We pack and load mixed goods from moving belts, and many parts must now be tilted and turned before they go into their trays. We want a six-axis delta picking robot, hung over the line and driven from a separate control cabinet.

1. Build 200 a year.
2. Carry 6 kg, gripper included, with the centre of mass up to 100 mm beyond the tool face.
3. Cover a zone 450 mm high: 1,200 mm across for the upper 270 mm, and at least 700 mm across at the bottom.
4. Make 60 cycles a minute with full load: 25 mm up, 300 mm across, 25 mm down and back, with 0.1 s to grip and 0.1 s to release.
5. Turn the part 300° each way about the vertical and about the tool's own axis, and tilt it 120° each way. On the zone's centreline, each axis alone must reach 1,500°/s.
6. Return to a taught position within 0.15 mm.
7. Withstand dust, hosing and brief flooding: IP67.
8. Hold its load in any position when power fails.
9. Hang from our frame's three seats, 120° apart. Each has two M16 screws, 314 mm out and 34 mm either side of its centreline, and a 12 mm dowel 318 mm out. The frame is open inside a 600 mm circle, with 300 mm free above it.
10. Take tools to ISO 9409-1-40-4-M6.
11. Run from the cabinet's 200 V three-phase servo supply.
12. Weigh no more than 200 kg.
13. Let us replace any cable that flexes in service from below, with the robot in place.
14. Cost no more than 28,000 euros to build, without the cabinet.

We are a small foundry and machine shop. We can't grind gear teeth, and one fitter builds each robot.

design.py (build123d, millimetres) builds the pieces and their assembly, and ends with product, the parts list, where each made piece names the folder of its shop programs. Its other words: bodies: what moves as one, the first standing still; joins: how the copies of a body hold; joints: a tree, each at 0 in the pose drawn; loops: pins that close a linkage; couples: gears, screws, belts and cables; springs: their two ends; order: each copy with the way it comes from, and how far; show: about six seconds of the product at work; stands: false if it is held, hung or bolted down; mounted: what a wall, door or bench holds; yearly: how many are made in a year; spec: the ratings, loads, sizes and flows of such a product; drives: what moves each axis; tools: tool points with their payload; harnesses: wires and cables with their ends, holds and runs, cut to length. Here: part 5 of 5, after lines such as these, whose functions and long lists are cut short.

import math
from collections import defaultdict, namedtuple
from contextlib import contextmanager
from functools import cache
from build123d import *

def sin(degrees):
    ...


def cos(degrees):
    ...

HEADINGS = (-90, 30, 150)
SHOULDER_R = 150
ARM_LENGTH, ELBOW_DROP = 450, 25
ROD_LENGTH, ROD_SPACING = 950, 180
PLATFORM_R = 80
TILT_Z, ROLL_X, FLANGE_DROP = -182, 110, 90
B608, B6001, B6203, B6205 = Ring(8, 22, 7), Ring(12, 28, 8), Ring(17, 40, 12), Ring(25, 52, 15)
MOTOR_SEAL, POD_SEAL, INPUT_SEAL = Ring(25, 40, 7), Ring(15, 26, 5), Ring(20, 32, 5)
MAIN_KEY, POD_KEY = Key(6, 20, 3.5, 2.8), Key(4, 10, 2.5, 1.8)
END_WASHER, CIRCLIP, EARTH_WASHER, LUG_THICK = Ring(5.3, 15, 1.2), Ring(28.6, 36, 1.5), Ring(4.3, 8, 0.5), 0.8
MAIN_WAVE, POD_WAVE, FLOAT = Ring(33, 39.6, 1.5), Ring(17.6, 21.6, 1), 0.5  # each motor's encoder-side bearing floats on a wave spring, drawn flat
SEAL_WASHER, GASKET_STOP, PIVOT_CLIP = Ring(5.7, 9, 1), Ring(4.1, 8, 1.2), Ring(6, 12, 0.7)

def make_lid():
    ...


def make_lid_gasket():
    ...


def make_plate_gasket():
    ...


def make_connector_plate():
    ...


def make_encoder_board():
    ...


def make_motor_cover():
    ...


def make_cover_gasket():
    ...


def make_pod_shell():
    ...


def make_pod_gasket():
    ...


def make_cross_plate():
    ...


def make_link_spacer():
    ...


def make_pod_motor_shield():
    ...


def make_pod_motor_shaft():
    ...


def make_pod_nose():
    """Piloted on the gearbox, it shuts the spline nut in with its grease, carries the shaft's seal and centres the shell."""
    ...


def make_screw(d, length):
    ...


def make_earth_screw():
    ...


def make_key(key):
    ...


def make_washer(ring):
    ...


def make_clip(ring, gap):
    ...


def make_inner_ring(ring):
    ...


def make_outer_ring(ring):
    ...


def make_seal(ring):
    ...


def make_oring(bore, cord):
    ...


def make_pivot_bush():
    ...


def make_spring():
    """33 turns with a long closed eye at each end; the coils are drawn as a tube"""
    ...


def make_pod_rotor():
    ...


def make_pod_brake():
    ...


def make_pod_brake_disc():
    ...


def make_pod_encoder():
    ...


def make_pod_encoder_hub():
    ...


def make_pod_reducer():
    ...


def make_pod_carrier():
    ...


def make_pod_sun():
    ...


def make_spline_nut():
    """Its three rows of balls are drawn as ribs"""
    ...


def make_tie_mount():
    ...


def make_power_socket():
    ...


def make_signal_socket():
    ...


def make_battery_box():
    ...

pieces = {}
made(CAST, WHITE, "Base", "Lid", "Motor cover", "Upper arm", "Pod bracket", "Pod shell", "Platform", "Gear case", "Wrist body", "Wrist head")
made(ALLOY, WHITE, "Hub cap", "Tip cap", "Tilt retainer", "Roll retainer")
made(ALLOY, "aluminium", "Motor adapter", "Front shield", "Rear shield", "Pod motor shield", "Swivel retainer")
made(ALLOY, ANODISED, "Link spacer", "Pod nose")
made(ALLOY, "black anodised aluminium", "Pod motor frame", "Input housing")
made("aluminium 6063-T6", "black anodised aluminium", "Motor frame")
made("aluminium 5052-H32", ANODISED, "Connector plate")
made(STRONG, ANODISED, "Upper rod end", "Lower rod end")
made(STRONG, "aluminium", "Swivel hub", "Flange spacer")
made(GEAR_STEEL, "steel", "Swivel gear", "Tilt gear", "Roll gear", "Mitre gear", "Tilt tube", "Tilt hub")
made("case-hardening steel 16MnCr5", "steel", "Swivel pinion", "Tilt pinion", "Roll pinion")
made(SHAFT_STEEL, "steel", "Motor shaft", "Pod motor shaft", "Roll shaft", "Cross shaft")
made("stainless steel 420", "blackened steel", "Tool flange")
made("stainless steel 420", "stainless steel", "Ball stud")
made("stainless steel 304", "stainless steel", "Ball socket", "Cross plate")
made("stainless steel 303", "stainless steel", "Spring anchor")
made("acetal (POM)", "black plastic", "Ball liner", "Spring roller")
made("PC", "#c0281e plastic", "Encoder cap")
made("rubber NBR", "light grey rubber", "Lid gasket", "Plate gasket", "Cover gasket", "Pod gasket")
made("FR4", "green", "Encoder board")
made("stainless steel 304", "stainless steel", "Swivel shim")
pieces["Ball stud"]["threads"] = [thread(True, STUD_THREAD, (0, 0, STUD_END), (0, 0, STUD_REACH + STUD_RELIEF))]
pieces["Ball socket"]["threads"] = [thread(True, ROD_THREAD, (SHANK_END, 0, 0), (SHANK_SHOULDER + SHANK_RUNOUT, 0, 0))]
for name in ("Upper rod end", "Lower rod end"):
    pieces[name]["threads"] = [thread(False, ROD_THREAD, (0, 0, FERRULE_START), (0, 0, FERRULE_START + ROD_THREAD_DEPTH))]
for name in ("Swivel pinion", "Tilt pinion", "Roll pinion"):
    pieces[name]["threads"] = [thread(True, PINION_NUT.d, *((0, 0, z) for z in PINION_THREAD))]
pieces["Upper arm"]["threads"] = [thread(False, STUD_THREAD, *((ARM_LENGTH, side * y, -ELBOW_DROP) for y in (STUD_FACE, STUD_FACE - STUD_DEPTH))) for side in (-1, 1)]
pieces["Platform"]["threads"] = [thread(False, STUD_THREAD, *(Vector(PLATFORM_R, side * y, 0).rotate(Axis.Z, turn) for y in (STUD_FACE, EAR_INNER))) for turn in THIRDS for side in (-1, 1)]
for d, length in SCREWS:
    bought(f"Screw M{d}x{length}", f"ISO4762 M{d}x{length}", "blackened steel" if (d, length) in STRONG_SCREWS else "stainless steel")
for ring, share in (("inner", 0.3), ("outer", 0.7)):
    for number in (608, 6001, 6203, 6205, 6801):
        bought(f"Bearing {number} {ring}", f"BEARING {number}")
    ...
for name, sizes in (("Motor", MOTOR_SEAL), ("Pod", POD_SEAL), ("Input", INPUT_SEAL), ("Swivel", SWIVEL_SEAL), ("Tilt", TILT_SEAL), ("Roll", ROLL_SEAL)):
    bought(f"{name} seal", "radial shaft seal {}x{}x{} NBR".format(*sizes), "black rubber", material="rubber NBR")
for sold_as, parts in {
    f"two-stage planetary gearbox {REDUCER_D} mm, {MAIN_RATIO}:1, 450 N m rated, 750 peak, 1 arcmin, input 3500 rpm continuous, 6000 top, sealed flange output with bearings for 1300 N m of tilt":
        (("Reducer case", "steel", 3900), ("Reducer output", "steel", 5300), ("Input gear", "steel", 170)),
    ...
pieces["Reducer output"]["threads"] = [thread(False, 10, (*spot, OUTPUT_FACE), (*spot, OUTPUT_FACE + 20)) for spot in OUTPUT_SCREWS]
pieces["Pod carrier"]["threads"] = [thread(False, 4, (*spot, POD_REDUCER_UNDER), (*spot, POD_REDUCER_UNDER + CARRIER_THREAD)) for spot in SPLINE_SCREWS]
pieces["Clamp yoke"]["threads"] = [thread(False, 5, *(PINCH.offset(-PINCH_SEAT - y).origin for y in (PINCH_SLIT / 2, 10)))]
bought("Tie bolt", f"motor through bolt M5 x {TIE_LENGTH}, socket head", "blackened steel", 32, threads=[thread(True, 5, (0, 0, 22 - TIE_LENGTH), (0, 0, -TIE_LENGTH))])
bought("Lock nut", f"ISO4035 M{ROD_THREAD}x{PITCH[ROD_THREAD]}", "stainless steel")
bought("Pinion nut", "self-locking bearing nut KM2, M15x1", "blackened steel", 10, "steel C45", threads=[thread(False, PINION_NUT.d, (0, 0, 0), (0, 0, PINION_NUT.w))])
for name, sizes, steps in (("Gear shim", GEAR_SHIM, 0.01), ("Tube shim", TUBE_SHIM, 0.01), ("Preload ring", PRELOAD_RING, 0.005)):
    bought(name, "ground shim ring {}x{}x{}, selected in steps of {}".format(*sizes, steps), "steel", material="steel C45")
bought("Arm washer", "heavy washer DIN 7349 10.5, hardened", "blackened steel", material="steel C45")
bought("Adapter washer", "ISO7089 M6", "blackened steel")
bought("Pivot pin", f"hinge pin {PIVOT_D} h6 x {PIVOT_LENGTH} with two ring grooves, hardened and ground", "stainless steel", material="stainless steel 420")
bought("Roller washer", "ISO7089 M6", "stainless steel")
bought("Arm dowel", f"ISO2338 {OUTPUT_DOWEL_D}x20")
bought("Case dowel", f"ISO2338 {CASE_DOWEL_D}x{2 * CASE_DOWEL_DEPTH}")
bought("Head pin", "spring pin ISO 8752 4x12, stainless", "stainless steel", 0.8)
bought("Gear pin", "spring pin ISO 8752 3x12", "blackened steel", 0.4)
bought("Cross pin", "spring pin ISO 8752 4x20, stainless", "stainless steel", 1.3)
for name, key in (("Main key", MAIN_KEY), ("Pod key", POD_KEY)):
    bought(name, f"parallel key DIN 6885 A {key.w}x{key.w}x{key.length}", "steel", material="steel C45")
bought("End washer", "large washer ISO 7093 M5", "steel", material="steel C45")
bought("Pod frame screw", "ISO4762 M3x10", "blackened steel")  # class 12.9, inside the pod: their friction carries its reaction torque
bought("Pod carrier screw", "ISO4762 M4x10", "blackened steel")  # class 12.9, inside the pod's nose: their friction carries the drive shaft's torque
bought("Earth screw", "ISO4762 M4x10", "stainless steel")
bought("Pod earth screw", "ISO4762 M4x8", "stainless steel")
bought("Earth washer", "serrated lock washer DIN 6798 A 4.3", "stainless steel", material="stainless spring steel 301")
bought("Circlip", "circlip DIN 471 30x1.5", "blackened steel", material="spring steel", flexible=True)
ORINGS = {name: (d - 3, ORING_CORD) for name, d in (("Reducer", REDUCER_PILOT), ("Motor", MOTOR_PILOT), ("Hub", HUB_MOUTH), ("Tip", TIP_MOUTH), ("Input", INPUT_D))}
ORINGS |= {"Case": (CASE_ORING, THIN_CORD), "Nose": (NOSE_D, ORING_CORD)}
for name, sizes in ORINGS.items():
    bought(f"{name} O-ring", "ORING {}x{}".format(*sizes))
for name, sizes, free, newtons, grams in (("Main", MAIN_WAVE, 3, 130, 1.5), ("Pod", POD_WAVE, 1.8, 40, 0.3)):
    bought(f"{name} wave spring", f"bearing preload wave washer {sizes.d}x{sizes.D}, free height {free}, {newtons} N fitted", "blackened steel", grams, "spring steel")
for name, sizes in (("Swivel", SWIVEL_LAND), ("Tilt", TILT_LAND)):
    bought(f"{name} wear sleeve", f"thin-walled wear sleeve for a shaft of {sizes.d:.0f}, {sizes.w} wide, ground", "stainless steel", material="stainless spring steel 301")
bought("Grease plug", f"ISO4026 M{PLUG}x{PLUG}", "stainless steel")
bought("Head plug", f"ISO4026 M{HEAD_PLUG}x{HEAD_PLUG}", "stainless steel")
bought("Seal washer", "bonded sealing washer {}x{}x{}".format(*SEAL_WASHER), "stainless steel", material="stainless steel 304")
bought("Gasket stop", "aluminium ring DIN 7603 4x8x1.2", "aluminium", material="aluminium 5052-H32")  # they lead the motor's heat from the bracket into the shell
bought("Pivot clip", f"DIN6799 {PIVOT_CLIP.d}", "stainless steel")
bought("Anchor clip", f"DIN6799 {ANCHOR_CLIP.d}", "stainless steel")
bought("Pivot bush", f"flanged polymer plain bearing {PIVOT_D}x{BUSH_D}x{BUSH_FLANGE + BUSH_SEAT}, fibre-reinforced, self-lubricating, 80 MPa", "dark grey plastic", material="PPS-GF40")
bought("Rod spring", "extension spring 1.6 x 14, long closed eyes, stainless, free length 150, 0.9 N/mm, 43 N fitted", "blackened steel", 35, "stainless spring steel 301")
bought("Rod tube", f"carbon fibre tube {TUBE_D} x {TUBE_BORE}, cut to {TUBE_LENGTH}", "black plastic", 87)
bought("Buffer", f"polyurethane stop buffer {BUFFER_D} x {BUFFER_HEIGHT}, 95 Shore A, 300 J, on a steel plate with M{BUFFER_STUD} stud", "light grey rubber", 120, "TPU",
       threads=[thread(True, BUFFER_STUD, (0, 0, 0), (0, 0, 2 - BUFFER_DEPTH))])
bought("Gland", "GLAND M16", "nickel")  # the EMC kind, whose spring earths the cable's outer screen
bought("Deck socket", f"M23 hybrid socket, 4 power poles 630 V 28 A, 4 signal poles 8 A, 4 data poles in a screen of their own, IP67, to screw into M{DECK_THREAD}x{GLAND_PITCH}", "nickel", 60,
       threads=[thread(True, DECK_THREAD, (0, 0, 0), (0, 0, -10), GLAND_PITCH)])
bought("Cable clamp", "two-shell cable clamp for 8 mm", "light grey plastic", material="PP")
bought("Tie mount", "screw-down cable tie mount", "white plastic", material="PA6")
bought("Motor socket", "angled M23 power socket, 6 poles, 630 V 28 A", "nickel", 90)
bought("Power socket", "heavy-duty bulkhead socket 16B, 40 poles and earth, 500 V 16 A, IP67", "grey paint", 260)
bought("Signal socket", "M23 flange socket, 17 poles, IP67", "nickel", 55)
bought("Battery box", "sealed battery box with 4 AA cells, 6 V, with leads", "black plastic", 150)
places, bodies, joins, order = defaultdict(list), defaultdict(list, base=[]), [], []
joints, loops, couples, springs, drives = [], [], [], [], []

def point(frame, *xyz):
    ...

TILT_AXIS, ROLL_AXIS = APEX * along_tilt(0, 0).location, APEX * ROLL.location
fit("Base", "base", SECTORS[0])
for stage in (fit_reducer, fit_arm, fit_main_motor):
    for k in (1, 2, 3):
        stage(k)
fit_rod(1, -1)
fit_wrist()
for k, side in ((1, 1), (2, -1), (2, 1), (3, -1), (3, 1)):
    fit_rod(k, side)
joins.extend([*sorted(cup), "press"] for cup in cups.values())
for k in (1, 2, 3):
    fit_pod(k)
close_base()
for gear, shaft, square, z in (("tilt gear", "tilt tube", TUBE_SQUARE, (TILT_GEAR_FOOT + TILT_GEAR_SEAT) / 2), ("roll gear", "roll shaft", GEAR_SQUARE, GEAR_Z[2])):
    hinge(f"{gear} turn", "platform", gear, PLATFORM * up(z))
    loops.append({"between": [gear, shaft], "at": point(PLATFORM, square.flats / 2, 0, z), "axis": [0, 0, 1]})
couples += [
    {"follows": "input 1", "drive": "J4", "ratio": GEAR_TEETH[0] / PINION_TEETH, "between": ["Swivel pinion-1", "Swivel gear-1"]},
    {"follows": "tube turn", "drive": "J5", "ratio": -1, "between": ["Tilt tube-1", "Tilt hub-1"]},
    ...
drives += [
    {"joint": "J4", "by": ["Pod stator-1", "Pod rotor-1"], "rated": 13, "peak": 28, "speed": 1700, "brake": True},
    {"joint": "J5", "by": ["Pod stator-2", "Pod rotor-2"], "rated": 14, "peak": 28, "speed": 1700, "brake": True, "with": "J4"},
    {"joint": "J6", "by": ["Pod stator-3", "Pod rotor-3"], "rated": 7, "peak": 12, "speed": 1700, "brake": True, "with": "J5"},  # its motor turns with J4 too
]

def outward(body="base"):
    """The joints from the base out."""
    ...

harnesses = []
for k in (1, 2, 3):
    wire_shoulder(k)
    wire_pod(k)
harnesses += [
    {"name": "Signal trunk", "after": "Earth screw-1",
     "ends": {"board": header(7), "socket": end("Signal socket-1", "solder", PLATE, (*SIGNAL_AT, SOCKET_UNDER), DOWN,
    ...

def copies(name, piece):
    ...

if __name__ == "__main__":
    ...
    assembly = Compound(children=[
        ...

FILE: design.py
        *copies("Pod motor shaft", make_pod_motor_shaft()),  # Pod motor shaft
        *copies("Pod rotor", make_pod_rotor()),  # Pod rotor

        *copies("Bearing 608 inner", make_inner_ring(B608)),  # Bearing 608 inner
        *copies("Bearing 608 outer", make_outer_ring(B608)),  # Bearing 608 outer
        *copies("Pod key", make_key(POD_KEY)),  # Pod key
        *copies("Pod motor shield", make_pod_motor_shield()),  # Pod motor shield
        *copies("Pod wave spring", make_washer(POD_WAVE)),  # Pod wave spring
        *copies("Pod brake", make_pod_brake()),  # Pod brake
        *copies("Pod brake disc", make_pod_brake_disc()),  # Pod brake disc
        *copies("Screw M3x30", make_screw(3, 30)),  # Screw M3x30
        *copies("Pod frame screw", make_screw(3, 10)),  # Pod frame screw
        *copies("Pod encoder", make_pod_encoder()),  # Pod encoder
        *copies("Pod encoder hub", make_pod_encoder_hub()),  # Pod encoder hub
        *copies("Screw M3x20", make_screw(3, 20)),  # Screw M3x20
        *copies("Pod sun", make_pod_sun()),  # Pod sun
        *copies("Pod reducer", make_pod_reducer()),  # Pod reducer
        *copies("Pod carrier", make_pod_carrier()),  # Pod carrier
        *copies("Spline nut", make_spline_nut()),  # Spline nut
        *copies("Pod carrier screw", make_screw(4, 10)),  # Pod carrier screw
        *copies("Pod nose", make_pod_nose()),  # Pod nose
        *copies("Screw M4x50", make_screw(4, 50)),  # Screw M4x50
        *copies("Nose O-ring", make_oring(*ORINGS["Nose"])),  # Nose O-ring
        *copies("Earth washer", make_washer(EARTH_WASHER)),  # Earth washer
        *copies("Pod earth screw", make_screw(4, 8)),  # Pod earth screw
        *copies("Pod gasket", make_pod_gasket()),  # Pod gasket
        *copies("Gasket stop", make_washer(GASKET_STOP)),  # Gasket stop
        *copies("Pod shell", make_pod_shell()),  # Pod shell
        *copies("Pod seal", make_seal(POD_SEAL)),  # Pod seal
        *copies("Cross plate", make_cross_plate()),  # Cross plate
        *copies("Pivot bush", make_pivot_bush()),  # Pivot bush
        *copies("Link spacer", make_link_spacer()),  # Link spacer
        *copies("Screw M5x12", make_screw(5, 12)),  # Screw M5x12
        *copies("Pivot clip", make_clip(PIVOT_CLIP, 5.3)),  # Pivot clip
        *copies("Rod spring", make_spring()),  # Rod spring
        *copies("Encoder board", make_encoder_board()),  # Encoder board
        *copies("Screw M3x8", make_screw(3, 8)),  # Screw M3x8
        *copies("Tie mount", make_tie_mount()),  # Tie mount
        *copies("Earth screw", make_earth_screw()),  # Earth screw
        *copies("Cover gasket", make_cover_gasket()),  # Cover gasket
        *copies("Motor cover", make_motor_cover()),  # Motor cover
        *copies("Screw M5x16", make_screw(5, 16)),  # Screw M5x16
        *copies("Lid gasket", make_lid_gasket()),  # Lid gasket
        *copies("Lid", make_lid()),  # Lid
        *copies("Screw M6x25", make_screw(6, 25)),  # Screw M6x25
        *copies("Plate gasket", make_plate_gasket()),  # Plate gasket
        *copies("Connector plate", make_connector_plate()),  # Connector plate
        *copies("Power socket", make_power_socket()),  # Power socket
        *copies("Signal socket", make_signal_socket()),  # Signal socket
        *copies("Battery box", make_battery_box()),  # Battery box
    ])


def reach(x, y, drop, swivel=0, tilt=0, roll=0):
    """The six angles that bring the platform to x, y, so far under the shoulders."""
    arm, angles = math.hypot(ARM_LENGTH, ELBOW_DROP), {}
    for k, heading in enumerate(HEADINGS, 1):
        out, aside = x * cos(heading) + y * sin(heading) + PLATFORM_R - SHOULDER_R, y * cos(heading) - x * sin(heading)
        span = math.hypot(out, drop)
        inner = math.acos((arm ** 2 + span ** 2 + aside ** 2 - ROD_LENGTH ** 2) / (2 * arm * span))
        angles[f"J{k}"] = round(math.degrees(math.atan2(drop, out) - inner - math.atan2(ELBOW_DROP, ARM_LENGTH)), 1)
    return {**angles, "J4": swivel, "J5": tilt, "J6": roll}


product = {
    "name": "Six-axis delta picking robot",
    "yearly": 200,
    "pieces": pieces,
    "bodies": bodies,
    "joins": joins,
    "joints": outward(),
    "loops": loops,
    "couples": couples,
    "springs": springs,
    "drives": drives,
    "tools": [{"on": "Tool flange-1", "at": point(ROLL_AXIS, 0, 0, FLANGE_DROP), "payload_kg": 6}],
    "harnesses": harnesses,
    "order": order,
    "show": [
        {"move": reach(-380, -120, 950, -90), "seconds": 0.9},
        {"move": reach(-380, -120, 1200, -90), "seconds": 0.6},
        {"move": reach(-380, -120, 950, -90), "seconds": 0.6},
        {"move": reach(330, 100, 950, 90, -90), "seconds": 1.2},
        {"move": reach(460, 100, 950, 90, -90), "seconds": 0.5},
        {"move": reach(460, 100, 950, 90, -90, 360), "seconds": 1},
        {"move": {f"J{k}": 0 for k in range(1, 7)}, "seconds": 1.2},
    ],
    "stands": False,
    "mounted": ["Base-1"],
    "spec": {"grams": 175000, "volts": 200, "watts": 2500, "ip": 67, "mates": [["Tool flange-1", "PCD 40"]]},
}
